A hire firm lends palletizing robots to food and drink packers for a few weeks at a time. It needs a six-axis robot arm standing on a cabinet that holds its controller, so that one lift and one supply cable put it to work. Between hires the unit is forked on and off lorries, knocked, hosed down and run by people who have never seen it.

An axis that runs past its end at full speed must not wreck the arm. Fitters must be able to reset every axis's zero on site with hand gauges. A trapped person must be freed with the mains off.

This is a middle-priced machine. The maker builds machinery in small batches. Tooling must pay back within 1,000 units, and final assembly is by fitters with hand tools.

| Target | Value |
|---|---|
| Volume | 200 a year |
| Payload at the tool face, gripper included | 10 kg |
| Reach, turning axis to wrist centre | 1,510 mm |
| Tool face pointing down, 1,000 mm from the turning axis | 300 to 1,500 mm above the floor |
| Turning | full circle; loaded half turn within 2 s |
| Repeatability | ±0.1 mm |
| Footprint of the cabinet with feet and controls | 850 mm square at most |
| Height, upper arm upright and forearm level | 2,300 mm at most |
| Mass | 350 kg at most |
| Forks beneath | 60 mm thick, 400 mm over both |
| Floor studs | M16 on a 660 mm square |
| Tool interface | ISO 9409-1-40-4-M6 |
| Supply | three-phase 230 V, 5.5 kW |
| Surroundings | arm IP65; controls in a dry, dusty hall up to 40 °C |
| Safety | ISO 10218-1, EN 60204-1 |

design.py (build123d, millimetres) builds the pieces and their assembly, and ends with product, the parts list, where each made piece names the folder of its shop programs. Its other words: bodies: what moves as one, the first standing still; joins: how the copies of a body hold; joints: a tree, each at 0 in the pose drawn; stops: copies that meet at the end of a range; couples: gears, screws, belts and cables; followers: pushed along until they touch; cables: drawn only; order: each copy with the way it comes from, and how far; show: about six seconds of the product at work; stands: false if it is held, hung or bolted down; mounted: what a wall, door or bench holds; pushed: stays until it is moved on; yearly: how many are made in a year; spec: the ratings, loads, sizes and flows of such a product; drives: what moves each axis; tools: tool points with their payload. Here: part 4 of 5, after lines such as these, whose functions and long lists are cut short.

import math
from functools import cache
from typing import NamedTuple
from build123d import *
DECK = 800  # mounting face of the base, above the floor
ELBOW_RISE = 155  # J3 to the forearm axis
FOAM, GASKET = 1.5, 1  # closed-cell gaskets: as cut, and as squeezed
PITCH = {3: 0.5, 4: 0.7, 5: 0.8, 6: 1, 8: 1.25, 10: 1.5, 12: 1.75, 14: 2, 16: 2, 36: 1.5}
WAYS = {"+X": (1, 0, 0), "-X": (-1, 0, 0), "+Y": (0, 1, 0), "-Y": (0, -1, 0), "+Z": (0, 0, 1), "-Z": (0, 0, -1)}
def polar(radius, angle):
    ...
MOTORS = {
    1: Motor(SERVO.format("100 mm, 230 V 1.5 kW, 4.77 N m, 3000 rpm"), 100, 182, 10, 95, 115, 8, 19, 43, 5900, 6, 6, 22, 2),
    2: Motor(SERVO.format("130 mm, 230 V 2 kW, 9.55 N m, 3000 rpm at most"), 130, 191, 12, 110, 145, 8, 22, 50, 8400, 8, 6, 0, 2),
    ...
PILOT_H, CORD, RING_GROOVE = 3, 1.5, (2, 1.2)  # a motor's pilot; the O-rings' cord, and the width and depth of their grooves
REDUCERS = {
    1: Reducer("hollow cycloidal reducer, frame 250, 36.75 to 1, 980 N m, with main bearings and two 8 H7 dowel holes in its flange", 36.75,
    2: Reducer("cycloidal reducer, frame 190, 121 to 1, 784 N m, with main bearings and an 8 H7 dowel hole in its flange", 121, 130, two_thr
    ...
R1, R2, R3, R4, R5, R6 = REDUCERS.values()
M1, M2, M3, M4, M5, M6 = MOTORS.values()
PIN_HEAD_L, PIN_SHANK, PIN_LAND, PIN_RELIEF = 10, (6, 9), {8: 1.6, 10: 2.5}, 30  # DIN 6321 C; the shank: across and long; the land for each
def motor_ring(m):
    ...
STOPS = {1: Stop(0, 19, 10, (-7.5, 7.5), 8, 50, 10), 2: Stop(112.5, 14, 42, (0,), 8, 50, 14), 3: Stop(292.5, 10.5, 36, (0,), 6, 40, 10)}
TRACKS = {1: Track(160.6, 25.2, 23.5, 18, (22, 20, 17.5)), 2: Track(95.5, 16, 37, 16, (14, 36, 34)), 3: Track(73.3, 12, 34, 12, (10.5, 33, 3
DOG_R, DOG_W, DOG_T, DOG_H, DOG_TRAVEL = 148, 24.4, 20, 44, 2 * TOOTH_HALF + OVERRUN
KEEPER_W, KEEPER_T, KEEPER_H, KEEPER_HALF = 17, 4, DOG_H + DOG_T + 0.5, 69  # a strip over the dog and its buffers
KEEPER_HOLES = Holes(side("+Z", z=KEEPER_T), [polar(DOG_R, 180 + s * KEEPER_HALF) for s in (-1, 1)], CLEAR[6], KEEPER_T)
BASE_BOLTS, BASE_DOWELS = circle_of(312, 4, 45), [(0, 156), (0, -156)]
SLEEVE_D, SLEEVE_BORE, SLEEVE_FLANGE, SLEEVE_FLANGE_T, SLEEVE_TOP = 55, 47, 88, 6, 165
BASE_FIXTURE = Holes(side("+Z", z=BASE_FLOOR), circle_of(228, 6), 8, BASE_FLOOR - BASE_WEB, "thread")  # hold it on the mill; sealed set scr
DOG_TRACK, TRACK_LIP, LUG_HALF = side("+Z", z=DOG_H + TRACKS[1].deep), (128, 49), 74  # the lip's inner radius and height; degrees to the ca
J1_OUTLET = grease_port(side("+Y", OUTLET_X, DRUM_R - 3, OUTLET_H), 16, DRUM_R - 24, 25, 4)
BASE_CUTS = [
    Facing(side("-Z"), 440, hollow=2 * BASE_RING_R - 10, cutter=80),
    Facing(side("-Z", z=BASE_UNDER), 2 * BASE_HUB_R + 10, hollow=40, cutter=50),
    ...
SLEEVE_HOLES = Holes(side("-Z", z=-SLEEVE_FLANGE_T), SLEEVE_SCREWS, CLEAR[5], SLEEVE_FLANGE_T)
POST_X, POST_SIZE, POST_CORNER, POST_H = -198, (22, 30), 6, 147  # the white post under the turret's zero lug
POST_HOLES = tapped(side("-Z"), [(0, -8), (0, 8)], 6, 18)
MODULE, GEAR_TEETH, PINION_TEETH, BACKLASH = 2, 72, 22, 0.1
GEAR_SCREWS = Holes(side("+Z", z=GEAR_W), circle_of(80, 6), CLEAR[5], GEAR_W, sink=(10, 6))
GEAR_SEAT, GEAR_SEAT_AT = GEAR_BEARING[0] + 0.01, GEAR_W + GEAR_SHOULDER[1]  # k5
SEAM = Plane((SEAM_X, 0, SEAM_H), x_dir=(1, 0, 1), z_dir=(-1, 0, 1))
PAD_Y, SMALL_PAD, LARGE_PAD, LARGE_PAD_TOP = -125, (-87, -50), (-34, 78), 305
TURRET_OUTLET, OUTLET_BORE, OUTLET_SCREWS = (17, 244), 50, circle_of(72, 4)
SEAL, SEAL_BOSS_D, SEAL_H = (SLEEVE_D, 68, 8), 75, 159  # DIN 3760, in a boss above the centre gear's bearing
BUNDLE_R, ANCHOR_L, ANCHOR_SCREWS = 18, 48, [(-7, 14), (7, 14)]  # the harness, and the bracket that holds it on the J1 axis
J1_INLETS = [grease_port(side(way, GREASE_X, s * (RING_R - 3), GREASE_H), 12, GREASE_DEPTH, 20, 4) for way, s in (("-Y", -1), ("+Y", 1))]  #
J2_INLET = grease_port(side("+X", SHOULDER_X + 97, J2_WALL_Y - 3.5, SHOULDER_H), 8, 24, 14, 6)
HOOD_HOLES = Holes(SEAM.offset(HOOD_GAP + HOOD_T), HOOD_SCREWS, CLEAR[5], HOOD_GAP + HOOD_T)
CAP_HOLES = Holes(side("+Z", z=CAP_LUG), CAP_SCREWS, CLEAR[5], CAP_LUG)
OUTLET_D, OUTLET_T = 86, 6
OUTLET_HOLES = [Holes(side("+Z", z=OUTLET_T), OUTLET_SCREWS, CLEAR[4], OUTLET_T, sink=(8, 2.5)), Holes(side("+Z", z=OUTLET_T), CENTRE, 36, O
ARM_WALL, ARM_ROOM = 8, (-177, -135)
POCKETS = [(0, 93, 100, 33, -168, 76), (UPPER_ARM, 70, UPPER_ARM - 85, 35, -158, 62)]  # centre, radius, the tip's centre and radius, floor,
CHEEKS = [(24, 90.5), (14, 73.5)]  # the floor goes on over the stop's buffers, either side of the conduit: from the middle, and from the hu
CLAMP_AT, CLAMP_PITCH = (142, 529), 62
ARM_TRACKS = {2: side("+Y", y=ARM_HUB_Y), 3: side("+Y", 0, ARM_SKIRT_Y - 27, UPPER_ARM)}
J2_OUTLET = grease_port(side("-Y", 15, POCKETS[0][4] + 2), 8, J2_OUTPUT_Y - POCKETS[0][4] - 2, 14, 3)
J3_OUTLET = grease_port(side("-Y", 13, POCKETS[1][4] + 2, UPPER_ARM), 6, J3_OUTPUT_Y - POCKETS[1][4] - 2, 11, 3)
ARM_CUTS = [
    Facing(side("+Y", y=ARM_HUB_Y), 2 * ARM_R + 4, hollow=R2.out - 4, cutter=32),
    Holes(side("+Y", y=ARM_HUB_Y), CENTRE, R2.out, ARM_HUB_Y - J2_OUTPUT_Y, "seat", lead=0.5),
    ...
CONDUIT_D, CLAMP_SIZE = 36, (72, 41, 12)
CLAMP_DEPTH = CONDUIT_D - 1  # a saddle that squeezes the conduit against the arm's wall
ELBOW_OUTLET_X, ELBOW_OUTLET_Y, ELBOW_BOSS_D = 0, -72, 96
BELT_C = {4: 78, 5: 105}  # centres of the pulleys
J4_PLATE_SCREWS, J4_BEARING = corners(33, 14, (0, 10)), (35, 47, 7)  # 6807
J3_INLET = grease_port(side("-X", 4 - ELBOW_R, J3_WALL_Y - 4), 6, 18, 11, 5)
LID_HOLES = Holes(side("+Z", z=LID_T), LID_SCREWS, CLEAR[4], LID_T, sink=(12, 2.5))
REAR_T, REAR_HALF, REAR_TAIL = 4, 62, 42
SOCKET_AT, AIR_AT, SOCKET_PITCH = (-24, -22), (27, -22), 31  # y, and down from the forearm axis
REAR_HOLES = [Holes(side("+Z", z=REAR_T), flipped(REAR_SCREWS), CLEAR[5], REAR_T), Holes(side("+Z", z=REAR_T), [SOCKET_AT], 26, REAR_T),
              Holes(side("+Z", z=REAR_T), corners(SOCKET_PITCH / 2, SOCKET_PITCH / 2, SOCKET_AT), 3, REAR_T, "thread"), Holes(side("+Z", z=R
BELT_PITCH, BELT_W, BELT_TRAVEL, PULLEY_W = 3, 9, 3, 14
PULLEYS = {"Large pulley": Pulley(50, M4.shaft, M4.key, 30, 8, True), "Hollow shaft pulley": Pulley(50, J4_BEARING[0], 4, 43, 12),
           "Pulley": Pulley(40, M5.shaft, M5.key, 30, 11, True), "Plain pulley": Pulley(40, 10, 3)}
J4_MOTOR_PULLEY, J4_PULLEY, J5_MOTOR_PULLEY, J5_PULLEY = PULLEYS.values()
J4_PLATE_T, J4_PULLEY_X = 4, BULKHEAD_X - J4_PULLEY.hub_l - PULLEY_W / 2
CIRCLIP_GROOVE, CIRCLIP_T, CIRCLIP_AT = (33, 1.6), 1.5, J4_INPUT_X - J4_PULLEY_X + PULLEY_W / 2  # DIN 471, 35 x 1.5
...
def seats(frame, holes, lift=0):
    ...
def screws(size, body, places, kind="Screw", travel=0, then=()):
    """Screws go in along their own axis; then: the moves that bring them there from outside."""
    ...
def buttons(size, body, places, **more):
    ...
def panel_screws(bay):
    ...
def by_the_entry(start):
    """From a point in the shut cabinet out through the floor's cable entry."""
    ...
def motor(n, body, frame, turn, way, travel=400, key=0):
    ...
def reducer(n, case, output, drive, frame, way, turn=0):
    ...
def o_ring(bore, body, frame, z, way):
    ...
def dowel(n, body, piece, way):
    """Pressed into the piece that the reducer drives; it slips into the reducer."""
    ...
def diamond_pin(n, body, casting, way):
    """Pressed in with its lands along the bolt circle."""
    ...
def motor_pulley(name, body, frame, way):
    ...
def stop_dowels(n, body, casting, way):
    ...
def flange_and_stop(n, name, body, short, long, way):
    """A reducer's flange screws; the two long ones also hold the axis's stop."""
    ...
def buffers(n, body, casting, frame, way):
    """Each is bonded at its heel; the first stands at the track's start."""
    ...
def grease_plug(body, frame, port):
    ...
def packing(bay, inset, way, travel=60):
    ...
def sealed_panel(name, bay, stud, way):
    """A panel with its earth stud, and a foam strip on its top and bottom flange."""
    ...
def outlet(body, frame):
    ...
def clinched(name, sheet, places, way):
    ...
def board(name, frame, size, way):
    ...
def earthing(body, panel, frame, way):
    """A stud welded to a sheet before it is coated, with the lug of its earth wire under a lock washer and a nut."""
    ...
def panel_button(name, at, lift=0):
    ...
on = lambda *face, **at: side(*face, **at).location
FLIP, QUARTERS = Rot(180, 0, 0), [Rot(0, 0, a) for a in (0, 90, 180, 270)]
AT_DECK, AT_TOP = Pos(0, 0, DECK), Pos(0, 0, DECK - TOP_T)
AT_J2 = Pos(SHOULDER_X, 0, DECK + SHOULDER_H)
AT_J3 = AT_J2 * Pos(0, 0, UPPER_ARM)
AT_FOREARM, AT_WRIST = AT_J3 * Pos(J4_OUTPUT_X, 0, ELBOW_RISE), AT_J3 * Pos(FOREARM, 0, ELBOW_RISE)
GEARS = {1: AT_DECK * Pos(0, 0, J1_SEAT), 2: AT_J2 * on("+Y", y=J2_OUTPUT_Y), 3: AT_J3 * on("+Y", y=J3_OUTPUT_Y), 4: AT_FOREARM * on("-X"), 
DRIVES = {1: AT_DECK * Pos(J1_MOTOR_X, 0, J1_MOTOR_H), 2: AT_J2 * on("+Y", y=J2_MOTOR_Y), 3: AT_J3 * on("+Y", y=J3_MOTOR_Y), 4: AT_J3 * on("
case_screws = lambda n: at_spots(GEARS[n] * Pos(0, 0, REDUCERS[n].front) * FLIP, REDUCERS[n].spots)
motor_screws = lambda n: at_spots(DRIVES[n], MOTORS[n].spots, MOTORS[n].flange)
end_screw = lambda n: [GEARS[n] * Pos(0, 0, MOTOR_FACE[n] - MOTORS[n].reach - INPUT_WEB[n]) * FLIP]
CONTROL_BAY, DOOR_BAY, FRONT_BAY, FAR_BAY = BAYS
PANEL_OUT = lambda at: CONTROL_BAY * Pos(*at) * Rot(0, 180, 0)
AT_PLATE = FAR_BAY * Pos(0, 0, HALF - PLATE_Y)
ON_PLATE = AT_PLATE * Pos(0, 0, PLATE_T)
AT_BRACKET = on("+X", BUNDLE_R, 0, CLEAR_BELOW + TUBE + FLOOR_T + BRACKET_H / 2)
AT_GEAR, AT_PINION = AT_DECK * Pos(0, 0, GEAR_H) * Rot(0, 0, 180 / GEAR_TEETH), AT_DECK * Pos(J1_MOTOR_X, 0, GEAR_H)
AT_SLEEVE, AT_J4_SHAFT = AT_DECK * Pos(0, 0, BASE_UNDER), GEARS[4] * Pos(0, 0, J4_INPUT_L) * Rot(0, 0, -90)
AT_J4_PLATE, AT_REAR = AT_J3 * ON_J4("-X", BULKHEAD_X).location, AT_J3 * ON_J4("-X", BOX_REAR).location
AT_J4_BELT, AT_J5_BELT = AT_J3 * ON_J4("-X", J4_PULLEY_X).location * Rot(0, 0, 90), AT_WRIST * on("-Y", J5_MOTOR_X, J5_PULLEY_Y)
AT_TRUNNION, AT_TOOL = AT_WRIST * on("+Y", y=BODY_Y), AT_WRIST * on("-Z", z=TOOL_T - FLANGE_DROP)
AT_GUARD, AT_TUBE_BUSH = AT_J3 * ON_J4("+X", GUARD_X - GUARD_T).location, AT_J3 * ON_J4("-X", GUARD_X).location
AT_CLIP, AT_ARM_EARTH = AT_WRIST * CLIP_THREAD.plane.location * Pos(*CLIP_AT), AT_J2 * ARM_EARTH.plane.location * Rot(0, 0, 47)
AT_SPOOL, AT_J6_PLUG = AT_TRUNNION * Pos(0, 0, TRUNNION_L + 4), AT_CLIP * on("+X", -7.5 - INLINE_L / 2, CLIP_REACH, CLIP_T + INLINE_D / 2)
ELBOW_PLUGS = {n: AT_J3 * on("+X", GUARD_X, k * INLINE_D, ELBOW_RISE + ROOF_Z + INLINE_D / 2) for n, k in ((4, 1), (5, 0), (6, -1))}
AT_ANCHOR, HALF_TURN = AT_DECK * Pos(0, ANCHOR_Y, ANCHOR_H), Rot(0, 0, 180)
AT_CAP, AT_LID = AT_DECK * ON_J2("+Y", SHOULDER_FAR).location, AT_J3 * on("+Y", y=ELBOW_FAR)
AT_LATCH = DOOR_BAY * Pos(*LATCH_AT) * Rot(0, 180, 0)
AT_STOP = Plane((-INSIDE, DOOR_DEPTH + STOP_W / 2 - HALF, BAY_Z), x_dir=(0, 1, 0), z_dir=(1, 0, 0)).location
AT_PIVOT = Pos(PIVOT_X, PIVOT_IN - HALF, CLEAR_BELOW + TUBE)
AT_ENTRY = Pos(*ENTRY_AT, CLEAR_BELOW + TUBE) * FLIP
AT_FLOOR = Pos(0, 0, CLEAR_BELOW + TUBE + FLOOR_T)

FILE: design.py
AT_RESISTOR, AT_RELEASE_BATTERY, AT_RELEASE = AT_FLOOR * Pos(*RESISTOR_AT), AT_FLOOR * Pos(*RELEASE_BATTERY_AT), FAR_BAY * Pos(*RELEASE_AT) * Rot(0, 180, 0)
AT_BRAKE_BOARD, AT_BATTERIES = AT_PLATE * Pos(*BRAKE_BOARD_AT), AT_BRACKET * Pos(*BATTERY_AT)
DOOR_EARTH, FAR_EARTH, FLOOR_EARTH = DOOR_BAY * Pos(*DOOR_EARTH_AT, SHEET), FAR_BAY * Pos(*PLAIN_EARTH_AT, SHEET) * Rot(0, 0, 180), AT_FLOOR * Pos(*FLOOR_EARTH_AT) * Rot(0, 0, 180)
PANEL_EARTH, FRONT_EARTH = [bay * Pos(*at, SHEET) * Rot(0, 0, 90) for bay, at in ((CONTROL_BAY, PANEL_EARTH_AT), (FRONT_BAY, PLAIN_EARTH_AT))]
PIVOTS = [(AT_PIVOT, 50), (AT_PIVOT * Pos(0, 0, OPENING_H) * FLIP, -200)]  # with the way that each is drawn out
RAIL_Z = (CLEAR_BELOW + TUBE / 2, DECK - TOP_T - TUBE / 2)
P, BY_THE_DOOR = "pedestal", [0, -700, 0]

ORDER = [
    # the welded pedestal
    put("Foot", P, [turn * Pos(-FOOT_AT, -FOOT_AT, 0) for turn in QUARTERS], None),
    put("Post", P, [turn * Pos(-POST_AT, -POST_AT, FOOT_PLATE_T) for turn in QUARTERS], "+Z", 900),
    put("Gusset", P, [turn * Pos(-POST_AT, -POST_AT, FOOT_PLATE_T) * Rot(0, 0, a) * Pos(TUBE / 2, GUSSET_T / 2) * Rot(90, 0, 0) for turn in QUARTERS for a in (180, 270)], "+Z", 900),
    put("Door rail", P, Pos(0, -POST_AT, RAIL_Z[0]), "+Z", 900),
    *[put("Rail", P, turn * Pos(0, -POST_AT, RAIL_Z[0]), "+Z", 900) for turn in QUARTERS[1:]],
    put("Floor", P, Pos(0, 0, CLEAR_BELOW + TUBE), "+Z", 900),
    *earthing(P, "Floor-1", FLOOR_EARTH, "+Z"),
    *aside("deck", [  # welded, drilled and milled before it meets the posts
        put("Top plate", P, AT_TOP, None),
        put("Door rail", P, Pos(0, -POST_AT, RAIL_Z[1]), "-Z", 100),
        *[put("Rail", P, turn * Pos(0, -POST_AT, RAIL_Z[1]), "-Z", 100) for turn in QUARTERS[1:]]], "+Z", 100),
    put("Eye bolt", P, [at * Rot(0, 0, 15) for at in seats(AT_TOP, EYE_THREADS)], "+Z", 30),
    put("Dowel 10", P, at_spots(AT_DECK, BASE_DOWELS, -10), "+Z", 30),
    put("Zero post", P, AT_DECK * Pos(POST_X, 0), "+Z", 50),
    screws("M6x30", P, at_spots(AT_TOP * Pos(POST_X, 0) * FLIP, POST_HOLES.spots), travel=90, then=[BY_THE_DOOR]),
    # J1 is built upside down, from the turret
    *aside("waist", [
        put("Turret", "turret", AT_DECK, None),
        stop_dowels(1, "turret", "Turret-1", "-Z"),
        *aside("J1 gearing", [
            reducer(1, "turret", P, "J1 centre gear", GEARS[1], None, 180 / GEAR_TEETH),
            put("Centre gear", "J1 centre gear", AT_GEAR, "+Z", 100),
            screws("M5x20", "J1 centre gear", seats(AT_GEAR, GEAR_SCREWS)),
            together(*[put(f"J1 bearing {ring} ring", body, AT_GEAR * Pos(0, 0, GEAR_SEAT_AT), "+Z", 40) for ring, body in (("outer", "turret"), ("inner", "J1 centre gear"))]),
            o_ring(R1.tail, "turret", GEARS[1], R1.back - 0.6, "+Z")], "-Z", 200),
        *flange_and_stop(1, "J1 striker", "turret", "M10x40", "M10x50", "-Z"),
        o_ring(R1.bore + 5, P, GEARS[1], 0.6, "-Z"),
        *aside("base", [
            put("Base", P, AT_DECK, None),
            diamond_pin(1, P, "Base-1", "+Z"),
            screws("M8x10", P, seats(AT_DECK, BASE_FIXTURE), "Set screw", 120),
            put("J1 stop dog", "stop dog", AT_DECK * Pos(0, 0, DOG_H) * HALF_TURN, "+Z", 120),
            buffers(1, P, "Base-1", AT_DECK * DOG_TRACK.location, "+Z"),
            put("Dog keeper", P, AT_DECK * Pos(0, 0, KEEPER_H), "+Z", 120),
            screws("M6x16", P, seats(AT_DECK * Pos(0, 0, KEEPER_H), KEEPER_HOLES), travel=120),
            grease_plug(P, AT_DECK, J1_OUTLET)], "-Z", 200),
        screws("M12x40", P, seats(AT_DECK, J1_OUTPUT_HOLES)),
        o_ring(SLEEVE_D, P, AT_SLEEVE, 0.6, "-Z"),
        put("Cable sleeve", P, AT_SLEEVE, "-Z", 200),
        screws("M5x16", P, seats(AT_SLEEVE, SLEEVE_HOLES)),
        put("J1 shaft seal", "turret", AT_DECK * Pos(0, 0, SEAL_H - SEAL[2] - 1), "+Z", 400)], "+Z", 200),
    screws("M16x35", P, at_spots(AT_TOP * FLIP, BASE_BOLTS), travel=90, then=[BY_THE_DOOR]),
    *aside("J1 motor", [
        motor(1, "turret", DRIVES[1], 90, None),
        put("Pinion", "J1 rotor", AT_PINION, "-Z", 60),
        put("Shaft washer", "J1 rotor", AT_PINION * FLIP, "-Z", 30),
        screws("M6x16", "J1 rotor", [AT_PINION * FLIP * Pos(0, 0, 2)])], "+Z", 400),
    screws("M8x20", "turret", motor_screws(1)),
    put("Cable anchor", "turret", AT_ANCHOR, "+Z", 400),
    screws("M4x8", "turret", at_spots(AT_ANCHOR, ANCHOR_SCREWS, ANCHOR.t), travel=400),
    *[grease_plug("turret", AT_DECK, port) for port in J1_INLETS],
    # J2
    stop_dowels(2, "turret", "Turret-1", "-Y"),
    *aside("J2 gearing", [reducer(2, "turret", "upper arm", "J2 rotor", GEARS[2], None), o_ring(R2.tail, "turret", GEARS[2], R2.back - 0.6, "+Y")], "-Y", 200),
    *flange_and_stop(2, "J2 stop", "turret", "M8x40", "M8x80", "-Y"),
    o_ring(motor_ring(M2), "turret", DRIVES[2], -0.6, "+Y"),
    motor(2, "turret", DRIVES[2], 180, "+Y"),
    screws("M8x25", "turret", motor_screws(2)),
    screws("M6x20", "J2 rotor", end_screw(2), travel=80),

    grease_plug("turret", AT_DECK, J2_INLET),
    o_ring(R2.bore + 5, "upper arm", GEARS[2], 0.6, "-Y"),
    *aside("upper arm", [
        put("Upper arm", "upper arm", AT_J2, None),
        *[diamond_pin(n, "upper arm", "Upper arm-1", "+Y") for n in ARM_TRACKS],
        *[buffers(n, "upper arm", "Upper arm-1", AT_J2 * plane.location, "+Y") for n, plane in ARM_TRACKS.items()],
        *[grease_plug("upper arm", AT_J2, port) for port in (J2_OUTLET, J3_OUTLET)]], "-Y", 200),
    screws("M12x50", "upper arm", seats(AT_J2, J2_ARM_HOLES)),
    *[step for z, (centre, *_), (_, reach), holes in zip(CLAMP_AT, POCKETS, CHEEKS, CLAMP_HOLES) for step in (
        put("Conduit clamp", "upper arm", AT_J2 * Pos(0, ARM_ROOM[0], z - CLAMP_SIZE[2] / 2), None, path=[[0, 0, centre + math.copysign(reach + CLAMP_SIZE[2] / 2 + 0.7, z - centre) - z], [0, -120, 0]]),
        screws("M4x12", "upper arm", seats(AT_J2, holes)))],
    put("Earth lug", "upper arm", AT_ARM_EARTH, "-Y", 100),
    put("Lock washer", "upper arm", AT_ARM_EARTH * Pos(0, 0, LUG_T), "-Y", 100),
    screws("M5x10", "upper arm", [AT_ARM_EARTH * Pos(0, 0, LUG_T + LOCK_WASHER_T)], travel=100),
    # J3
    *aside("elbow", [
        put("Elbow housing", "elbow", AT_J3, None),
        stop_dowels(3, "elbow", "Elbow housing-1", "-Y"),
        *aside("J3 gearing", [reducer(3, "elbow", "upper arm", "J3 rotor", GEARS[3], None), o_ring(R3.tail, "elbow", GEARS[3], R3.back - 0.6, "+Y")], "-Y", 200),
        *flange_and_stop(3, "J3 stop", "elbow", "M6x35", "M6x70", "-Y"),
        o_ring(motor_ring(M3), "elbow", DRIVES[3], -0.6, "+Y"),
        motor(3, "elbow", DRIVES[3], 180, "+Y"),
        screws("M6x20", "elbow", motor_screws(3)),
        screws("M5x20", "J3 rotor", end_screw(3), travel=80),
        grease_plug("elbow", AT_J3, J3_INLET),
        o_ring(R3.bore + 5, "upper arm", GEARS[3], 0.6, "-Y")], "+Y", 200),
    screws("M10x35", "upper arm", seats(AT_J2, J3_ARM_HOLES)),
    # J4
    *aside("J4 gearing", [
        reducer(4, "elbow", "forearm", "J4 shaft", GEARS[4], None, -90),
        put("J4 shaft", "J4 shaft", AT_J4_SHAFT, "-X", 50),
        screws("M3x10", "J4 shaft", seats(AT_J4_SHAFT, SHAFT_HOLES), travel=200)], "+X", 300),
    screws("M4x20", "elbow", case_screws(4)),
    together(*[put(f"J4 bearing {ring} ring", body, AT_J4_PLATE * Pos(0, 0, -J4_BEARING[2]), "-X", 100) for ring, body in (("outer", "elbow"), ("inner", "J4 shaft"))]),
    put("Parallel key", "J4 shaft", seats(AT_J4_SHAFT, SHAFT_KEYWAY, -SHAFT_KEYWAY.depth), None, path=[[0, 0, 6], [-100, 0, 0]]),
    *aside("J4 motor", [
        motor(4, "elbow", DRIVES[4], 90, None, key=90),
        put("J4 motor plate", "elbow", AT_J4_PLATE, "-X", 60),
        screws("M4x10", "elbow", at_spots(AT_J4_PLATE * Pos(0, BELT_C[4]), M4.spots, J4_PLATE_T)),
        *motor_pulley("Large pulley", "J4 rotor", AT_J4_BELT * Pos(BELT_C[4], 0) * HALF_TURN, "-X")], "-X", 300),
    put("Hex spacer", "elbow", at_spots(AT_J4_PLATE, J4_PLATE_SCREWS, J4_PLATE_T), "-X", 100),
    put("Hollow shaft pulley", "J4 shaft", AT_J4_BELT * HALF_TURN, "-X", 100),
    put("Circlip", "J4 shaft", AT_J4_SHAFT * Pos(0, 0, CIRCLIP_AT), "-X", 100),
    put("J4 belt", "elbow", AT_J4_BELT, None, in_place="wound"),
    *aside("forearm", [
        put("Forearm", "forearm", AT_FOREARM, None),
        dowel(4, "forearm", "Forearm-1", "-X"),
        put("Guide bush", "forearm", AT_FOREARM * on("+X", 2), "-X", 60),
        put("Guide tube", "forearm", AT_FOREARM * on("-X", 2 + BUSH_L), "-X", 60)], "+X", 300),
    put("Pressure ring", "forearm", AT_FOREARM * on("+X", FOREARM_WEB), "+X", 400),
    screws("M5x25", "forearm", seats(AT_FOREARM * on("+X", FOREARM_WEB), RING_HOLES), travel=400),
    put("Tube bush", "elbow", AT_TUBE_BUSH, "-X", 60),
    put("Belt guard", "elbow", AT_GUARD, "-X", 100),
    buttons("M5x10", "elbow", at_spots(AT_TUBE_BUSH, J4_PLATE_SCREWS, GUARD_T), travel=60),
    put("Forearm grip", "forearm", AT_FOREARM * on("+X", FOREARM_L - GRIP_SEAT), "+X", 40),
    # J5 and J6
    *aside("wrist", [
        put("Wrist housing", "forearm", AT_WRIST, None),
        put("Tilting body", "wrist", AT_WRIST, "+X", 150),
        dowel(5, "wrist", "Tilting body-1", "-Y"),
        *aside("J5 gearing", [
            reducer(5, "forearm", "wrist", "J5 input", GEARS[5], None),
            put("Plain pulley", "J5 input", AT_J5_BELT * Pos(BELT_C[5], 0), "-Y", 60),
            put("Large washer", "J5 input", GEARS[5] * Pos(0, 0, J5_SHOULDER + J5_SEAT_L), "-Y", 30),
            screws("M4x10", "J5 input", [GEARS[5] * Pos(0, 0, J5_SHOULDER + J5_SEAT_L + 1)])], "-Y", 100),
        screws("M4x16", "forearm", at_spots(GEARS[5], R5.spots, R5.back)),
        screws("M5x16", "wrist", at_spots(AT_WRIST * on("+Y", y=BODY_WEB_Y), R5.out_spots), travel=150),
        screws("M5x6", "forearm", at_spots(AT_WRIST * on("+Y", y=POCKET_Y), [J5_ZERO_PIN]), "Set screw", 60),
        *aside("J5 motor", [motor(5, "forearm", DRIVES[5], 180, None, key=180), *motor_pulley("Pulley", "J5 rotor", AT_J5_BELT * HALF_TURN, "-Y")], "+Y", 250),
        put("Large washer", "forearm", seats(AT_WRIST, J5_MOTOR_SLOTS), "-Y", 60),
        screws("M4x16", "forearm", seats(AT_WRIST, J5_MOTOR_SLOTS, 1), travel=60),
        put("J5 belt", "forearm", AT_J5_BELT, None, in_place="wound"),
        *aside("J6 drive", [  # its plug goes first, up the bore and out at the trunnion's seat
            reducer(6, "wrist", "tool", "J6 rotor", GEARS[6], None),
            motor(6, "wrist", DRIVES[6], 90, "+Z", 60),
            screws("M4x12", "wrist", motor_screws(6)),
            screws("M3x12", "J6 rotor", end_screw(6), travel=40)], "-Z", 200),
        screws("M3x16", "wrist", case_screws(6)),
        *aside("tool flange", [put("Tool flange", "tool", AT_TOOL, None), dowel(6, "tool", "Tool flange-1", "+Z")], "-Z", 30),
        screws("M4x10", "tool", seats(AT_TOOL, TOOL_HOLES[2]), travel=30),
        *aside("trunnion", [  # over J6's leads; so are the slit grip and the spool
            put("Trunnion", "wrist", AT_TRUNNION, None),
            together(*[put(f"J5 bearing {ring} ring", body, AT_WRIST * on("+Y", y=J5_BEARING_Y), "-Y", 40) for ring, body in (("outer", "forearm"), ("inner", "wrist"))])], "+Y", 100),
        screws("M3x25", "wrist", seats(AT_TRUNNION, TRUNNION_HOLES)),
        put("Trunnion grip", "wrist", AT_TRUNNION * Pos(0, 0, -2), "+Y", 100),
        put("Cable spool", "wrist", AT_SPOOL, "+Y", 60),
        WRIST_PIN := put("Dowel 4", "forearm", at_spots(AT_WRIST * on("+X", WRIST_FACE_X), WRIST_DOWEL, -4), "-X", 30)], "+X", 100),
    *[screws("M6x25", "forearm", at_spots(AT_FOREARM * on("-X", FLUTE_END), [(y, z) for y, z in WRIST_SCREWS if s * y > 0]), travel=26, then=[[0, 80 * s, 0]]) for s in (-1, 1)],
    # covers, once the harness is in
    put("Cable tie", "turret", AT_DECK * Pos(0, 0, TIE_H - TIE_W / 2), None, in_place="tied"),
    *[put("In-line plug", "elbow", at, "-X", 100) for at in ELBOW_PLUGS.values()],
    *aside("J6 plug", [put("Cable clip", "forearm", AT_CLIP, None), put("In-line plug", "forearm", AT_J6_PLUG, "-X", 50)], "+Y", 60),
    screws("M4x10", "forearm", [AT_CLIP * Pos(0, 0, 2 * CLIP_T)], travel=60),
    put("Small cable tie", "elbow", AT_J3 * on("+X", GUARD_X + (INLINE_L - SMALL_TIE_W) / 2, 0, ELBOW_RISE + ROOF_Z), None, in_place="tied"),
    *[step for way, s in (("-Y", -1), ("+Y", 1)) for face in [AT_WRIST * ON_OVAL(way, s * OVAL_HALF).location] for step in (
        put("Wrist gasket", "forearm", face, way, 50), put("Wrist cover", "forearm", face * Pos(0, 0, GASKET), way, 50), buttons("M3x8", "forearm", seats(face, COVER_HOLES, GASKET)))],
    put("Rear gasket", "elbow", AT_REAR, "-X", 50),
    *aside("rear plate", [
        put("Rear plate", "elbow", AT_REAR * Pos(0, 0, GASKET), None),
        put("Air coupler", "elbow", AT_REAR * Pos(*AIR_AT, GASKET + REAR_T), "-X", 50),
        put("Thin nut", "elbow", AT_REAR * Pos(*AIR_AT, GASKET) * FLIP, "+X", 30)], "-X", 50),
    buttons("M5x12", "elbow", seats(AT_REAR, REAR_HOLES[0], GASKET)),
    put("Tool socket", "elbow", AT_REAR * Pos(*SOCKET_AT, GASKET + REAR_T), "-X", 50),
    buttons("M3x8", "elbow", seats(AT_REAR, REAR_HOLES[2], GASKET + 3)),
    put("Lid gasket", "elbow", AT_LID, "+Y", 50),
    put("Elbow lid", "elbow", AT_LID * Pos(0, 0, GASKET), "+Y", 50),
    buttons("M4x10", "elbow", seats(AT_LID, LID_HOLES, GASKET)),
    *outlet("elbow", AT_J3 * on("-Y", ELBOW_OUTLET_X, ELBOW_OUTLET_Y, ELBOW_RISE)),
    *outlet("turret", AT_DECK * on("-Y", TURRET_OUTLET[0], PAD_Y, TURRET_OUTLET[1])),
    put("Cap gasket", "turret", AT_CAP, "+Y", 100),
    put("Shoulder cap", "turret", AT_CAP * Pos(0, 0, GASKET), "+Y", 100),
    buttons("M5x12", "turret", seats(AT_CAP, CAP_HOLES, GASKET)),
    *[put(name, "turret", AT_DECK, tuple(round(c, 4) for c in SEAM.z_dir), 200) for name in ("Hood seal", "Hood")],
    buttons("M5x12", "turret", seats(AT_DECK, HOOD_HOLES)),
    # the controller
    *aside("far panel", [
        *sealed_panel("Far panel", FAR_BAY, FAR_EARTH, "-Y"),
        put("Brake release", P, AT_RELEASE, "+Y", 60),
        screws("M4x8", P, seats(FAR_BAY, RELEASE_HOLES))], "+Y", 100),
    *panel_screws(FAR_BAY),
    *aside("mounting plate", [
        put("Mounting plate", P, AT_PLATE, None),
        put("Plate grommet", P, AT_PLATE * Pos(*RELEASE_AT), "+Y", 30),
        clinched("Clinch nut M4", "Mounting plate-1", [at * FLIP for at in at_spots(AT_PLATE, PLATE_NUTS)], "+Y"),
        clinched("Standoff", "Mounting plate-1", at_spots(AT_BRAKE_BOARD, board_fixings(BRAKE_BOARD)), "+Y")], "-Y", 700),
    packing(FAR_BAY, PLATE_FIX[0], "-Y", 700),
    *[screws("M4x10", P, seats(AT_PLATE, holes), then=[BY_THE_DOOR]) for holes in PLATE_FIXINGS],
    *[put(name, P, at_spots(ON_PLATE, places), "-Y", 20) for name, (size, places) in MODULES.items()],
    screws("M4x8", P, at_spots(ON_PLATE, MODULE_SCREWS, 2), travel=600),
    *board("Brake board", AT_BRAKE_BOARD, BRAKE_BOARD, "-Y"),
    put("DIN rail", P, ON_PLATE * Pos(*DIN_AT), "-Y", 600),
    screws("M4x6", P, at_spots(ON_PLATE, end_fixings(DIN_L, DIN_AT), 1)),
    *[put(name, P, at_spots(ON_PLATE, [(x, DIN_AT[1]) for x in places]), "-Y", 600) for name, (size, places) in DIN_UNITS.items()],
    put("Earth bar", P, ON_PLATE * Pos(*EARTH_AT), "-Y", 600),
    screws("M4x16", P, at_spots(ON_PLATE, end_fixings(EARTH_L, EARTH_AT), 8)),
    *aside("connector bracket", [
        put("Connector bracket", P, AT_BRACKET, None),
        clinched("Clinch nut M4", "Connector bracket-1", [at * FLIP for at in at_spots(AT_BRACKET, PLUG_SCREWS)], "-X"),
        put("Lead grommet", P, AT_BRACKET * Pos(*BATTERY_LEAD_AT), "-X", 30),
        clinched("Standoff", "Connector bracket-1", at_spots(AT_BATTERIES, board_fixings(BATTERY_BOARD)), "-X")], None, path=[[0, 0, 20], BY_THE_DOOR]),
    screws("M4x6", P, seats(AT_BRACKET, BRACKET_HOLES), travel=90, then=[BY_THE_DOOR]),
    put("Air coupler", P, AT_BRACKET * Pos(*AIR_INLET_AT, BRACKET_T), "+X", 400),
    put("Thin nut", P, AT_BRACKET * Pos(*AIR_INLET_AT) * FLIP, "-X", 400),
    put("Heavy connector", P, at_spots(AT_BRACKET, PLUGS_AT, BRACKET_T), "+X", 400),
    screws("M4x10", P, at_spots(AT_BRACKET, PLUG_SCREWS, BRACKET_T + 4), travel=400),
    *board("Battery board", AT_BATTERIES, BATTERY_BOARD, "+X"),
    put("Cable tie", P, AT_BRACKET * Pos(0, TIE_AT + TIE_W / 2, -BUNDLE_R) * Rot(90, 0, 0), None, in_place="tied"),
    *aside("control panel", [
        *sealed_panel("Control panel", CONTROL_BAY, PANEL_EARTH, "+X"),
        put("Stop label", P, PANEL_OUT(STOP_AT), "-X", 30),
        *panel_button("Emergency stop", STOP_AT, 2), *panel_button("Reset button", RESET_AT), *panel_button("Start button", START_AT),
        put("Isolator front", P, PANEL_OUT(ISOLATOR_AT), "-X", 60),
        put("Isolator switch", P, CONTROL_BAY * Pos(*ISOLATOR_AT, SHEET), "+X", 60),
        screws("M4x10", P, at_spots(CONTROL_BAY, ISOLATOR_FIX, SHEET + 4)),
        put("Vent", P, [PANEL_OUT(at) for at in VENTS_AT], "-X", 60),
        put("Fan", P, CONTROL_BAY * Pos(*VENTS_AT[1], SHEET), "+X", 60),
        screws("M4x45", P, at_spots(CONTROL_BAY * Pos(*VENTS_AT[1]), VENT_THREADS.spots, SHEET + 38)),
        screws("M4x8", P, at_spots(CONTROL_BAY * Pos(*VENTS_AT[0]), VENT_THREADS.spots, SHEET)),
        clinched("Clinch nut M4", "Control panel-1", at_spots(CONTROL_BAY, VENT_HOOD_FIX, SHEET), "+X"),
        put("Vent hood", P, [PANEL_OUT(at) for at in VENTS_AT], "-X", 100),
        buttons("M4x6", P, [PANEL_OUT(at) * Pos(0, 0, VENT_HOOD_T) for at in VENT_HOOD_FIX]),
        put("Mains grommet", P, CONTROL_BAY * Pos(*MAINS_AT), "-X", 30),
        put("Pendant gland", P, PANEL_OUT(PENDANT_LEAD_AT), "-X", 30),
        put("Gland nut", P, CONTROL_BAY * Pos(*PENDANT_LEAD_AT, SHEET), "+X", 30),
        put("Pendant hanger", P, PANEL_OUT(PENDANT_AT) * Pos(0, HOOK_V, HANGER.high / 2) * Rot(0, 180, 0) * Rot(-90, 0, 0), "-X", 60),
        clinched("Clinch nut M5", "Pendant hanger-1", [PANEL_OUT(at) * Pos(0, 0, HANGER.t) for at in HANGER_FIX], "-X"),
        buttons("M5x8", P, at_spots(CONTROL_BAY, HANGER_FIX, SHEET))], "-X", 200),
    *panel_screws(CONTROL_BAY),
    *aside("front panel", sealed_panel("Plain panel", FRONT_BAY, FRONT_EARTH, "-X"), "+X", 100),
    *panel_screws(FRONT_BAY),
    put("Release battery", P, AT_RELEASE_BATTERY, None, path=[[0, 0, 20], BY_THE_DOOR]),
    screws("M4x6", P, at_spots(AT_RELEASE_BATTERY, module_fixings(RELEASE_BATTERY), 2), travel=90, then=[BY_THE_DOOR]),
    put("Cable anchor", P, AT_FLOOR * Pos(*SUPPLY_ANCHOR_AT), None, path=[[0, 0, 20], BY_THE_DOOR]),
    screws("M4x6", P, at_spots(AT_FLOOR * Pos(*SUPPLY_ANCHOR_AT), ANCHOR_SCREWS, ANCHOR.t), travel=90, then=[BY_THE_DOOR]),
    put("Braking resistor", P, AT_RESISTOR, None, path=[[0, 0, 20], BY_THE_DOOR]),
    screws("M4x6", P, at_spots(AT_RESISTOR, module_fixings(RESISTOR), 2), travel=90, then=[BY_THE_DOOR]),
    put("Door stop", P, AT_STOP, None, path=[[20, 0, 0], [0, -100, 0]]),
    buttons("M4x6", P, seats(AT_STOP, DOOR_STOP.holes[0]), travel=30, then=[BY_THE_DOOR]),
    put("Door washer", P, AT_PIVOT, "-Y", 50),
    *aside("door", [
        put("Door", "door", DOOR_BAY, None),
        *earthing("door", "Door-1", DOOR_EARTH, "+Y"),
        put("Door seal", "door", DOOR_BAY, "+Y", 40),
        together(put("Latch body", "door", AT_LATCH, "-Y", 60), put("Latch handle", "latch", AT_LATCH, "-Y")),
        screws("M4x6", "door", seats(DOOR_BAY, LATCH_HOLES), travel=40)], "-Y", 100),
    *[put(name, P, at, None, path=[[0, 0, lift], *by_the_entry(at.position + (0, 0, lift))]) for pivot, lift in PIVOTS for name, at in (
        ("Pivot bush", pivot), ("Pivot screw", pivot * Pos(0, 0, PIVOT_BUSH[2])))],
    *[put(name, "latch", at, None, path=[[0, 40, 0], *by_the_entry(at.position + (0, 40, 0))]) for name, at in (
        ("Latch cam", AT_LATCH * Pos(0, 0, CAM_Z)), ("Cam washer", AT_LATCH * Pos(0, 0, CAM_Z - 3) * FLIP), ("Screw M4x8", AT_LATCH * Pos(0, 0, CAM_Z - 4) * FLIP))],
    put("Gland plate", P, AT_ENTRY, None, path=[[0, 0, -60], [0, -400, 0]]),
    screws("M4x6", P, at_spots(AT_ENTRY, entry_fixings(), GLAND_PLATE_T), travel=70, then=[[0, -400, 0]]),
    put("Teach pendant", P, PANEL_OUT(PENDANT_AT), None, path=[[0, 0, 13], [-100, 0, 0]]),
]

JOINS += [
    *[[f"Post-{k}", other, "weld"] for k in range(1, 5) for other in (f"Foot-{k}", "Top plate-1", f"Gusset-{2 * k - 1}", f"Gusset-{2 * k}")],  # MAG fillets
    *[[f"Gusset-{k + 1}", f"Foot-{k // 2 + 1}", "weld"] for k in range(8)],
    *[[f"Door rail-{k}", f"Post-{p}", "weld"] for k in (1, 2) for p in (1, 2)],
    *[[f"Rail-{k + 1}", f"Post-{(k % 3 + p) % 4 + 1}", "weld"] for k in range(6) for p in (1, 2)],
    *[["Floor-1", rail, "weld"] for rail in ("Door rail-1", "Rail-1", "Rail-2", "Rail-3")],
    *[["Top plate-1", rail, "weld"] for rail in ("Door rail-2", "Rail-4", "Rail-5", "Rail-6")],  # flare welds outside and fillets inside, the whole length
    *[[f"Dowel 10-{k}", "Top plate-1", "press"] for k in (1, 2)],
    ["Hood seal-1", "Turret-1", "glue"], ["Cable tie-1", "Cable anchor-1", "tie"], ["J4 bearing outer ring-1", "Elbow housing-1", "glue"],
    ["Door seal-1", "Door-1", "glue"], ["Cable tie-2", "Connector bracket-1", "tie"], ["Small cable tie-1", "Belt guard-1", "tie"], ["Circlip-1", "J4 shaft-1", "snap"],
    ["Forearm grip-1", "Forearm-1", "press"], ["Trunnion grip-1", "Trunnion-1", "press"], [WRIST_PIN["put"][0], "Wrist housing-1", "press"],
    ["Elbow cable seal-1", "Conduit gland-1", "press"], ["Turret cable seal-1", "Conduit gland-2", "press"],
    ["J1 shaft seal-1", "Turret-1", "press"], ["Guide bush-1", "Forearm-1", "press"], ["Guide tube-1", "Guide bush-1", "glue"],
    ["J4 bearing inner ring-1", "J4 shaft-1", "press"], ["J5 bearing inner ring-1", "Trunnion-1", "press"], ["J1 bearing inner ring-1", "Centre gear-1", "press"],
    ["Cable spool-1", "Trunnion-1", "press"], *[["Small cable tie-1", f"In-line plug-{k}", "tie"] for k in (1, 3)], ["Cable clip-1", "In-line plug-4", "clamp"],
    *[[f"{name}-{k + 1}", "DIN rail-1", "snap"] for name, (size, places) in DIN_UNITS.items() for k in range(len(places))],
    ["Teach pendant-1", "Pendant hanger-1", "rests"],
]


# ---------------------------------------------------------------- the pieces
def threads(*groups):
    ends = lambda g, u, v: [[round(c, 3) for c in g.plane.from_local_coords((u, v, z))] for z in (0, -g.depth)]
    return [{"male": False, "d": g.d, "pitch": PITCH[g.d], **dict(zip(("from", "to"), ends(g, u, v)))} for g in groups for u, v in g.spots]


def thread(d, pitch, start, end, male=True):
    return [{"male": male, "d": d, "pitch": pitch, "from": [0, 0, start], "to": [0, 0, end]}]


def bought(name, material, finish, grams, threads=None, **more):
    return {"bought": name, "material": material, "finish": finish, "grams": grams, **({"threads": threads} if threads else {}), **more}


ORANGE, GREY, WHITE, BLACK = "#ff7800 paint", "#55565a paint", "white paint", "#303032 plastic"
S235, DC01, ALLOY, CAST_ALLOY = "mild steel S235", "steel DC01", "aluminium 6061-T6", "aluminium A356"
MADE = {
    "Foot": (S235, GREY), "Post": (S235, GREY), "Gusset": (S235, GREY), "Door rail": (S235, GREY), "Rail": (S235, GREY), "Floor": (S235, GREY), "Gland plate": ("galvanised steel DX51D", "zinc steel"), "Top plate": (S235, GREY),
    "Plain panel": (DC01, GREY), "Control panel": (DC01, GREY), "Door": (DC01, WHITE), "Door stop": (DC01, GREY), "Pendant hanger": (DC01, GREY),
    "Mounting plate": ("galvanised steel DX51D", "zinc steel"), "Connector bracket": ("galvanised steel DX51D", "zinc steel"), "Brake board": ("FR4", "green plastic"), "Battery board": ("FR4", "green plastic"),
    "Base": ("cast iron", ORANGE), "Zero post": (ALLOY, WHITE), "Cable sleeve": ("steel C45", "blackened steel"), "Centre gear": ("alloy steel 42CrMo4", "steel"), "Pinion": ("alloy steel 42CrMo4", "steel"),
    "Turret": ("cast iron", ORANGE), "Hood": ("ABS", BLACK), "Shoulder cap": ("ABS", BLACK), "Cap gasket": ("foam", "black rubber"), "Outlet gasket": ("foam", "black rubber"),
    "Cable anchor": ("galvanised steel DX51D", "zinc steel"), "Conduit flange": ("aluminium 5052-H32", ORANGE), "Upper arm": ("ductile iron", ORANGE), "Conduit clamp": ("aluminium 5052-H32", "aluminium"),
    "Elbow housing": (CAST_ALLOY, ORANGE), "Elbow lid": ("aluminium 5052-H32", "#303032 paint"), "Lid gasket": ("foam", "black rubber"), "Rear plate": ("aluminium 5052-H32", ORANGE), "Rear gasket": ("foam", "black rubber"),
    "J4 motor plate": (S235, "zinc steel"), "J4 shaft": ("steel C45", "blackened steel"), "Guide tube": ("stainless steel 304", "stainless steel"), "Guide bush": (ALLOY, "aluminium"),
    "Forearm": (CAST_ALLOY, ORANGE), "Wrist housing": (CAST_ALLOY, ORANGE), "Wrist cover": ("aluminium 5052-H32", "#3c3c3c paint"), "Wrist gasket": ("foam", "black rubber"),
    "Tilting body": (ALLOY, ORANGE), "Trunnion": ("steel C45", "blackened steel"), "Tool flange": ("steel C45", "blackened steel"),
    **dict.fromkeys(("J1 striker", "J1 stop dog", "J2 stop", "J3 stop", "Pressure ring"), ("steel C45", "blackened steel")),
    "Belt guard": ("galvanised steel DX51D", "zinc steel"), "Tube bush": ("acetal (POM)", "white plastic"), "Forearm grip": ("rubber NBR", "black rubber"), "Trunnion grip": ("rubber NBR", "black rubber"),
    **{f"J{n} buffer": ("TPU", "#c8862a plastic") for n in TRACKS}, "Dog keeper": (S235, "zinc steel"), "Cable spool": ("acetal (POM)", "white plastic"),
    "Far panel": (DC01, GREY), "Packing strip": ("galvanised steel DX51D", "zinc steel"),
    **dict.fromkeys(("Turret cable seal", "Elbow cable seal"), ("rubber NBR", "black rubber")),
}
folder = lambda name: name.lower().replace(" ", "_")
PIECES = {name: {"folder": folder(name), "material": material, "finish": finish} for name, (material, finish) in MADE.items()}
PIECES["Conduit flange"]["threads"] = threads(OUTLET_HOLES[1])
for n, m in MOTORS.items():
    PIECES[f"J{n} motor stator"] = bought(m.name, "aluminium", "black paint", round(0.55 * m.grams), m.tapped and threads(motor_threads(m)))
    PIECES[f"J{n} motor rotor"] = bought(m.name, "steel", "bright steel", round(0.25 * m.grams), m.end and threads(shaft_thread(m)))
    PIECES[f"J{n} motor brake"] = bought(m.name, "steel", "dark grey paint", round(0.16 * m.grams))
    PIECES[f"J{n} motor encoder"] = bought(m.name, "PA6", "#a02020 plastic", round(0.04 * m.grams))
for n, r in REDUCERS.items():
    PIECES[f"J{n} reducer case"] = bought(r.name, "alloy steel", ORANGE if n == 6 else "grey steel", r.grams[0], n == 6 and threads(GEARHEAD_THREADS))
    PIECES[f"J{n} reducer output"] = bought(r.name, "bearing steel", "bright steel", r.grams[1], threads(output_threads(r)))
    PIECES[f"J{n} reducer input"] = bought(r.name, "alloy steel", "bright steel", r.grams[2], n in HUB_THREADS and threads(HUB_THREADS[n]))
PAINTED_OVER = ("M12x50", "M6x25", "M3x16")  # at the shoulder and the wrist
for name in PLACES:
    kind, _, size = name.rpartition(" ")
    if standard := {"Screw": "ISO4762", "Button screw": "ISO7380", "Set screw": "ISO4026"}.get(kind):
        PIECES[name] = {"bought": f"{standard} {size}", "finish": "zinc steel" if kind == "Button screw" else ORANGE if size in PAINTED_OVER else "blackened steel"}
    elif kind == "O-ring":
        PIECES[name] = {"bought": f"ORING {size}x{CORD}", "material": "rubber NBR"}
    elif kind == "Dowel":
        PIECES[name] = {"bought": f"ISO2338 {size}x{2 * int(size)}"}
    elif kind == "Diamond pin":
        d = int(size)
        PIECES[name] = bought(f"hardened diamond locating pin, form of DIN 6321 C, head {d} e8 x {PIN_HEAD_L}, shank {PIN_SHANK[0]} n6 x {PIN_SHANK[1]}", "tool steel", "bright steel", round(0.04 * d * d + 2))
    elif kind == "Stop dowel":
        d, length = next((stop.pin, stop.pin_l) for stop in STOPS.values() if stop.pin == int(size))
        PIECES[name] = bought(f"hardened dowel pin ISO 8734, {d} m6 x {length}", "bearing steel", "bright steel", round(0.00617 * d * d * length))
    elif kind == "Grease plug":
        d = int(size[1:])
        PIECES[name] = bought(f"screw plug {size} with sealing collar", "steel", {6: "zinc steel", 8: ORANGE}.get(d, "blackened steel"), round(d ** 3 / 100), thread(d, PITCH[d], 0, -0.8 * d))
for name, p in PULLEYS.items():
    PIECES[name] = bought(f"timing pulley HTD 3M, {p.teeth} teeth, 9 mm belt, bore {p.bore} H7 with keyway {p.key}" + (", flanged" if p.flanged else ""), "aluminium", "aluminium",
                          {"Large pulley": 70, "Hollow shaft pulley": 41, "Pulley": 51, "Plain pulley": 35}[name], p.flanged and threads(*pulley_threads(p)))
BEARING_6807, BEARING_6813 = "deep groove ball bearing 6807-2RS, 35 x 47 x 7", "deep groove ball bearing 6813, open, 65 x 85 x 10"
BEARING_6810, LATCH = "deep groove ball bearing 6810-2RS, 50 x 65 x 7", "cabinet latch with flush handle, key lock and friction spring"
GLAND_M16 = "strain-relief elbow gland M16 x 1.5, 90 degrees, for an 8 mm lead, with locknut"
PIECES |= {
    "J1 bearing outer ring": bought(BEARING_6813, "bearing steel", "bright steel", 72), "J1 bearing inner ring": bought(BEARING_6813, "bearing steel", "bright steel", 56),
    "J4 bearing outer ring": bought(BEARING_6807, "bearing steel", "bright steel", 17), "J4 bearing inner ring": bought(BEARING_6807, "bearing steel", "bright steel", 12),
    "J5 bearing outer ring": bought(BEARING_6810, "bearing steel", "bright steel", 32), "J5 bearing inner ring": bought(BEARING_6810, "bearing steel", "bright steel", 20),
    "J1 shaft seal": bought("radial shaft seal DIN 3760, 55 x 68 x 8", "rubber NBR", "black rubber", 14),
    "Shaft washer": bought("shaft end washer 6.6 x 26 x 2", "steel", "blackened steel", 8),
    "Parallel key": bought(f"parallel key DIN6885 A 4 x 4 x {KEY_L}, steel C45", "steel C45", "bright steel", 2),
    "Circlip": bought("shaft circlip DIN 471 35 x 1.5, groove 33 x 1.6", "spring steel", "blackened steel", 4, flexible=True),
    "Large washer": bought("large washer DIN 9021 M4", "steel", "zinc steel", 1),
    "Hex spacer": bought(f"hex spacer M5 x {SPACER_L}, male and female, steel", "steel", "zinc steel", 13, thread(5, PITCH[5], 0, -SPACER_STUD) + thread(5, PITCH[5], SPACER_L, SPACER_L - 10, False)),
    "In-line plug": bought(f"keyed push-pull in-line plug and socket, {INLINE_D} mm across, 12 contacts and screen, 250 V 3 A, 9 A peak", "brass", "nickel", 22),
    "Cable clip": bought(f"steel P-clip for {INLINE_D} mm, 10 wide, M4", "steel", "zinc steel", 3),
    "Door seal": bought(f"self-adhesive closed-cell EPDM foam strip {STRIP_W} x {DOOR_FOAM}", "foam", "black rubber", 10),
    "Panel seal": bought(f"self-adhesive closed-cell EPDM foam strip {STRIP_W} x {PANEL_FOAM}", "foam", "black rubber", 2),
    "Small cable tie": bought("cable tie 3.6 x 140, nylon, 180 N", "PA6", "white plastic", 0.6, flexible=True),
    "Hood seal": bought("self-adhesive closed-cell EPDM foam strip 3 x 3", "foam", "black rubber", 2),
    "Cable tie": bought("cable tie 4.8 x 200, nylon, 220 N", "PA6", "white plastic", 1.2, flexible=True),
    **{f"J{n} belt": bought(f"timing belt HTD 3M, 9 wide, endless, {2 * BELT_C[n] + p.teeth * BELT_PITCH} long", "rubber", "black rubber", 6, flexible=True) for n, p in ((4, J4_PULLEY), (5, J5_PULLEY))},
    "Conduit gland": bought("conduit gland M36 x 1.5 for 36 mm conduit, IP66", "PA6", BLACK, 60, thread(36, 1.5, 0, -OUTLET_T)),
    "Tool socket": bought("circular flange socket, 12 pins, 24 V 2 A, IP67", "zinc", "nickel", 45),
    "Air coupler": bought("air coupler M12 with push-in for 8 mm tube", "brass", "nickel", 25, thread(12, PITCH[12], 0, -12)),
    "Eye bolt": bought("eye bolt DIN580 M10, 230 kg, steel C15E, zinc-plated", "forged steel C15E", "zinc steel", 93, thread(10, 1.5, 0, -17)),
    "Pivot bush": bought("steel spacer 6.2 x 8 x 6", "steel", "zinc steel", 1),
    "Pivot screw": bought(f"socket cap screw M6 x {PIVOT_SCREW_L}, 8.8, threaded to the head, with locking patch", "steel", "blackened steel", 10, thread(6, PITCH[6], 0, -PIVOT_SCREW_L)),
    "Door washer": bought("nylon spacer 8.2 x 14 x 3", "PA6", "white plastic", 0.4),
    "Latch body": bought(LATCH, "zinc", "#e6e2de paint", 70, threads(LATCH_THREADS)), "Latch handle": bought(LATCH, "zinc", "#e6e2de paint", 40, threads(SPINDLE_THREAD)),
    "Latch cam": bought("latch cam, 8 mm square, 39 long", "steel", "zinc steel", 16), "Cam washer": bought("large washer DIN 9021 M4", "steel", "zinc steel", 1),
    "Vent": bought("louvred filter vent 149 x 149 for a 120 mm fan", "ABS", "#e8e8e8 plastic", 160, threads(VENT_THREADS)),
    "Vent hood": bought("hose-proof hood for a 149 x 149 filter vent, IP56, with edge seal", "stainless steel 304", "stainless steel", 530),
    "Fan": bought("fan 120 x 120 x 38, 24 V 6 W", "PBT-GF30", BLACK, 260),
    "Stop label": bought("yellow label disc 60 mm for an emergency stop", "ABS", "yellow plastic", 5),
    "Emergency stop": bought("emergency stop button 22 mm, 40 mm head, twist release", "PA6", "red plastic", 30, thread(22, 1, 0, -16)),
    "Reset button": bought("push button 22 mm, black", "PA6", BLACK, 16, thread(22, 1, 0, -16)), "Start button": bought("push button 22 mm, green", "PA6", "#10b040 plastic", 16, thread(22, 1, 0, -16)),
    "Contact block": bought("mounting collar with two contacts, 24 V 3 A", "PA6", "dark grey plastic", 35, thread(22, 1, 0, 16, False)),
    "Isolator front": bought("front plate and handle for a rotary isolator, 75 x 75", "PA6", "#b8bcc0 plastic", 60, threads(ISOLATOR_THREADS)),
    "Isolator switch": bought("rotary isolator switch, 3 poles, 400 V 32 A", "PA6", "dark grey plastic", 180),
    "Mains grommet": bought("blind grommet for a 32 mm hole, pierced on site", "rubber", "grey rubber", 6),
    "Lead grommet": bought("rubber grommet for a 7 mm hole in 2 mm sheet, 4 mm bore", "rubber", "black rubber", 0.3),
    "Plate grommet": bought(f"rubber grommet for a {RELEASE_WAY} mm hole in {PLATE_T} mm sheet, {RELEASE_BORE} mm bore", "rubber", "black rubber", 1.5),
    "Brake release": bought("control station IP65, 24 V 3 A: key switch with one closing and two positively opening contacts, selector 0 to 6, shrouded hold-to-run button", "PC", "light grey plastic", 480, threads(RELEASE_THREADS)),
    "Release battery": bought("buffer battery module 24 V 1.2 Ah, sealed lead, with float charger and 4 A fuse", "ABS", "dark grey plastic", 1500),
    "Pendant gland": bought(GLAND_M16, "PA6", BLACK, 14, thread(16, 1.5, 0, -7)), "Gland nut": bought(GLAND_M16, "PA6", BLACK, 1.3, thread(16, 1.5, 0, 5, False)),
    "Teach pendant": bought("teach pendant, 8 inch touch screen, 24 V 10 W, with mode key, stop and enabling switch", "ABS", "#d0d2d6 plastic", 1200),
    "Power module": bought("servo power module, 3 x 230 V 6 kW, 320 V DC bus of 19 A and 57 A peak, with brake chopper and 24 V control supply", "aluminium", "#d04818 paint", 2300),
    "Servo module": bought("two-axis EtherCAT servo drive module, 320 V DC, 2 x 12 A, 36 A peak, with 24 V control supply, two-channel safe torque off, and relays that short the motors' windings whenever torque is off, powered or not", "aluminium", "#d04818 paint", 1900),
    "Robot controller": bought("six-axis robot controller, 24 V 30 W, EtherCAT, 16 inputs and 16 outputs", "aluminium", "dark grey paint", 1100),
    "24 V supply": bought("enclosed power supply, 230 V to 24 V 6.5 A", "aluminium", "aluminium", 600),
    "Mains filter": bought("three-phase mains filter 25 A", "steel", "nickel", 800), "Braking resistor": bought("braking resistor 40 ohm 200 W, aluminium-clad, with thermal switch", "aluminium", "aluminium", 450),
    "DIN rail": bought(f"DIN rail EN 60715, 35 x 7.5, {DIN_L} long", "steel", "zinc steel", 125),
    "Terminal block": bought("DIN rail terminals L1, L2, L3, PE, 4 mm2, 32 A", "PA6", "grey plastic", 60), "Circuit breaker": bought("circuit breaker C20, 3 poles, 400 V", "PA6", "white plastic", 330),
    "Contactor": bought("contactor 25 A, 3 poles, 24 V coil, with mirror contact", "PA6", "light grey plastic", 380),
    "Safety relay": bought("configurable safety relay 24 V, PL e, 20 safe inputs, 4 two-channel outputs with off-delay and a 6 A contact, manual reset", "PA6", "yellow plastic", 260),
    "Safety terminals": bought("DIN rail terminals, 24 ways on two tiers, 1.5 mm2", "PA6", "yellow plastic", 110),
    "Thin nut": {"bought": "ISO4035 M12"}, "Nut": {"bought": "ISO4032 M5"}, "Clinch nut M4": {"bought": "CLINCH M4"}, "Clinch nut M5": {"bought": "CLINCH M5"},
    "Earth stud": bought("weld stud M5 x 12, ISO 13918 PT, steel 4.8, copper plated", S235, "copper plated steel", 1.6, thread(5, PITCH[5], 2, 12)),
    "Earth lug": bought("bare ring terminal 4 mm2, M5", "copper, tinned", "tin", 1.5), "Lock washer": bought("spring lock washer M5, DIN 127 B, 5.1 x 9.2 x 1.2", "spring steel", "zinc steel", 0.4),
    "Earth bar": bought(f"earth bar, {len(EARTH_WAYS)} ways, 6 mm2", "brass", "brass", 175),
    "Heavy connector": bought("heavy-duty connector size 16B, modular inserts of 40 A, 16 A and screened signal contacts, 400 V, socket with latched plug", "aluminium", "light grey paint", 480),
    "Standoff": {"bought": f"STANDOFF M3x{STANDOFF}"},
}

# ---------------------------------------------------------------- cables and conduits
# Rails
#   3 x 230 V AC, 20 A (8 kVA for 5.2 kW of motors): site supply > terminals > isolator > C20 breaker > filter > contactors 1 and 2 in series > power module.
#     The two 24 V supplies branch off at the filter. The earth bar on the mounting plate has one screw for each wire: the terminals, the power module, each drive,
#     the filter, both supplies, the braking resistor, the arm's connector, the frame, each panel and the door.
#     The upper arm has an earth wire of its own; the other links are earthed through their motors' cables.
#   320 V DC, 19 A (57 A peak): power module > the three servo modules; the braking resistor hangs on its chopper.
#   24 V logic, 6.5 A (4.6 A drawn), never switched: supply 1 > controller, safety relay, fan, pendant, and the control side of the power and servo modules.
#   24 V brakes, 6.5 A (3.1 A drawn): supply 2 > safety relay contact > brake board > connector 1 > the six brakes.
#   24 V brake release, 1.2 Ah (0.9 A drawn), also with the mains off: battery > key switch > hold-to-run button > selector > brake board > one brake.
#     Supply 2 keeps the battery charged. The two brake rails meet only behind a blocking diode each, so neither can feed the other or a second brake.
#   3.6 V, under 1 mA: battery board > the arm's side of connector 2 > the six encoders, which keep their counts when the plugs are pulled.
# Motors: servo module 1 drives J1 and J6, module 2 J2 and J5, module 3 J3 and J4. J1 (8 A, 24 A peak) and J2 (11 A, 33 A peak) have a
#   power and brake cable of 2.5 mm2 and an encoder cable each; J3 (5.5 A, 17 A peak) to J6 (1.1 A) have one hybrid cable each for motor, brake and encoder.
#   J1 to J3 pass 40 A contacts of connector 1, and J4 to J6, the brakes and the earth 16 A contacts.
#   J4 to J6 part at three in-line plugs behind the rear plate, J6 again under the far wrist cover; the J4 and J6 motors have flying leads to these.
#   The hybrids' encoder pairs branch off to connector 2; they are drawn whole to connector 1
# Twist: the arm's cables are torsion cables for 360 degrees a metre. They hang slack on the J1 axis for 655 mm between two ties (275 degrees a metre),
#   and on the J4 axis for 570 mm between the guard's tie and the forearm's grip (315). J6's two 3 mm leads wind up on their spool as J5 turns, from 2 to 2.6 turns.
# Stop circuit: the safety relay has two-channel inputs for the panel's stop and, through the safety terminals, for the pendant's stop, its enabling switch and
#   its mode key, the cell's gate or light curtain (automatic mode) and an outside stop; the braking resistor's thermal switch is a further input.
#   So are the two opening contacts of the brake release's key: while it is turned, or if it sticks, the robot is stopped and can't be reset.
#   Any of them makes the controller brake the axes on the motors; half a second later the relay takes away the drives' torque, both contactors and the brake rail.
#   The black button resets the relay, which watches the mirror contacts; the green one is the controller's start input. The controller switches the six brake relays.
def cable(d, finish, *stations):
    """Stations are (body, point, heading); without a heading the cable runs on from its neighbours."""
    points = [Vector(s[1]) for s in stations]
    heading = lambda k, s: Vector(WAYS.get(s[2], s[2])) if len(s) > 2 else (points[k + 1] - points[k]).normalized() + (points[k] - points[k - 1]).normalized()
    return {"d": d, "finish": finish, "through": [[s[0], [round(c, 1) for c in points[k]], [round(c, 3) for c in heading(k, s).normalized()]] for k, s in enumerate(stations)]}


def within(body, frame, *stations):
    return [(body, tuple(frame.position + Vector(s[:3])), *s[3:]) for s in stations]


CLAMP_Y, GLAND_DEEP, GLAND_END = ARM_ROOM[0] + CLAMP_DEPTH / 2, GASKET + OUTLET_T + GLAND_FLOOR + CABLE_SEAL_T, GASKET + OUTLET_T + GLAND_L
LOWER_LOOP = [*within("turret", AT_DECK * Pos(TURRET_OUTLET[0], PAD_Y, TURRET_OUTLET[1]), (0, -GLAND_DEEP, 0, "-Y"), (0, -GLAND_END, 0, "-Y"), (48, -106, 19)),
              *within("upper arm", AT_J2, (-30, -230, -60), (5, -212, 20), (4, -186, 78), (0, CLAMP_Y, CLAMP_AT[0] - 10, "+Z"), (0, CLAMP_Y, CLAMP_AT[0] + 20, "+Z"))]
UPPER_LOOP = [*within("upper arm", AT_J2, (0, CLAMP_Y, CLAMP_AT[1] - 20, "+Z"), (0, CLAMP_Y, CLAMP_AT[1] + 8, "+Z"), (0, -177, 590), (0, -205, 665)),
              *within("elbow", AT_J3 * Pos(ELBOW_OUTLET_X, ELBOW_OUTLET_Y, ELBOW_RISE), (0, -148, -68), (0, -GLAND_END, 0, "+Y"), (0, -GLAND_DEEP, 0, "+Y"))]


# In the conduits the leads lie round J3's: their places in degrees, their radius, and how far the bundle has turned at the elbow
STRANDS, STRAND_R, ELBOW_TURN = {"J5": 0, "J4": 60, "air": 120, "tool": 180, "earth": 240, "J6": 300}, 10, -64.5


def strand(stations, angle, radius=STRAND_R):
    """One cable's place in a bundle: its offset is carried along the bundle without twist."""
    through = cable(0, "", *stations)["through"]
    out, ahead = [], Vector(through[0][2])
    offset = Vector(0, 0, radius).cross(ahead).rotate(Axis((0, 0, 0), ahead), angle)
    for body, at, heading in through:
        if (pivot := ahead.cross(Vector(heading))).length > 0.001:
            offset = offset.rotate(Axis((0, 0, 0), pivot), ahead.get_angle(Vector(heading)))
        ahead = Vector(heading)
        out.append((body, tuple(Vector(at) + offset), tuple(heading)))
    return out


class Lead(NamedTuple):
    """A lead of the arm's harness: its size, its place round the bundle, and where it starts on the connector bracket."""
    d: float
    angle: float
    plug: int = None
    pin: tuple = (0, 0)


HARNESS = {"J1": Lead(12, None, 0, (7, -2)), "J2": Lead(12, 20, 0, (7, 28)), "J3": Lead(10, 322, 0, (-8, 28)), "J4": Lead(HYBRID_D, 278, 0, (-8, 4)), "J5": Lead(HYBRID_D, 242, 0, (-8, -14)),
           "J6": Lead(HYBRID_D, 206, 0, (-8, -32)), "earth": Lead(4, 142, 0, (8, -32)), "air": Lead(8, 170),
           "J1 encoder": Lead(6, 92, 1, (0, 4)), "J2 encoder": Lead(6, 64, 1, (0, 24)), "tool": Lead(6, 120, 1, (0, -16))}
SLACK = 25  # the harness's bow between the bracket and the deck
on_bracket = lambda u, v, w: tuple((AT_BRACKET * Pos(u, v, w)).position)
ELBOW_STRANDS = {name: ELBOW_TURN - angle for name, angle in STRANDS.items() if name != "earth"}  # the earth wire ends in the upper arm
SEAL_OVER, SEAL_UNDER = 1, 0.5  # a cable seal is so much larger than its socket, and its holes so much smaller than their leads


def make_cable_seal(strands):
    """The conduits end open in the upper arm, so a rubber insert shuts each gland round its leads, and holds them.
    It is threaded on before the leads get their plugs, and lies between the socket's floor and the conduit's end."""
    with BuildPart() as seal:
        with BuildSketch():
            Circle((GLAND_SOCKET + SEAL_OVER) / 2)
            Circle((HARNESS["J3"].d - SEAL_UNDER) / 2, mode=Mode.SUBTRACT)
            for name, angle in strands.items():
                with Locations(polar(STRAND_R, angle)):
                    Circle((HARNESS[name].d - SEAL_UNDER) / 2, mode=Mode.SUBTRACT)
        extrude(amount=CABLE_SEAL_T)
    return seal.part


def up_the_waist(name):
    """From the back of a socket or the air inlet to the bracket's tie, and up through the sleeve to the turret's tie."""
    lead = HARNESS[name]
    x, y = (0, 0) if lead.angle is None else polar(BUNDLE_R - lead.d / 2, lead.angle)
    u, v = AIR_INLET_AT if lead.plug is None else [a + b for a, b in zip(PLUGS_AT[lead.plug], lead.pin)]
    lower_tie = on_bracket(0, TIE_AT, 0)[2]
    return [(P, on_bracket(u, v, BRACKET_T - PLUG_BACK), "-X"), (P, on_bracket(0.8 * u + 0.2 * y, v + 40, v / 4 - 42), (0, 0.4 * (y - u) / 40, 1)), (P, (x, y, lower_tie), "+Z"),
            (P, (x - SLACK, y, (lower_tie + DECK) / 2), "+Z"), *within(P, AT_DECK, (x, y, 5, "+Z")), *within("turret", AT_DECK, (x, y, SLEEVE_TOP, "+Z"), (x, y, TIE_H, "+Z"))]
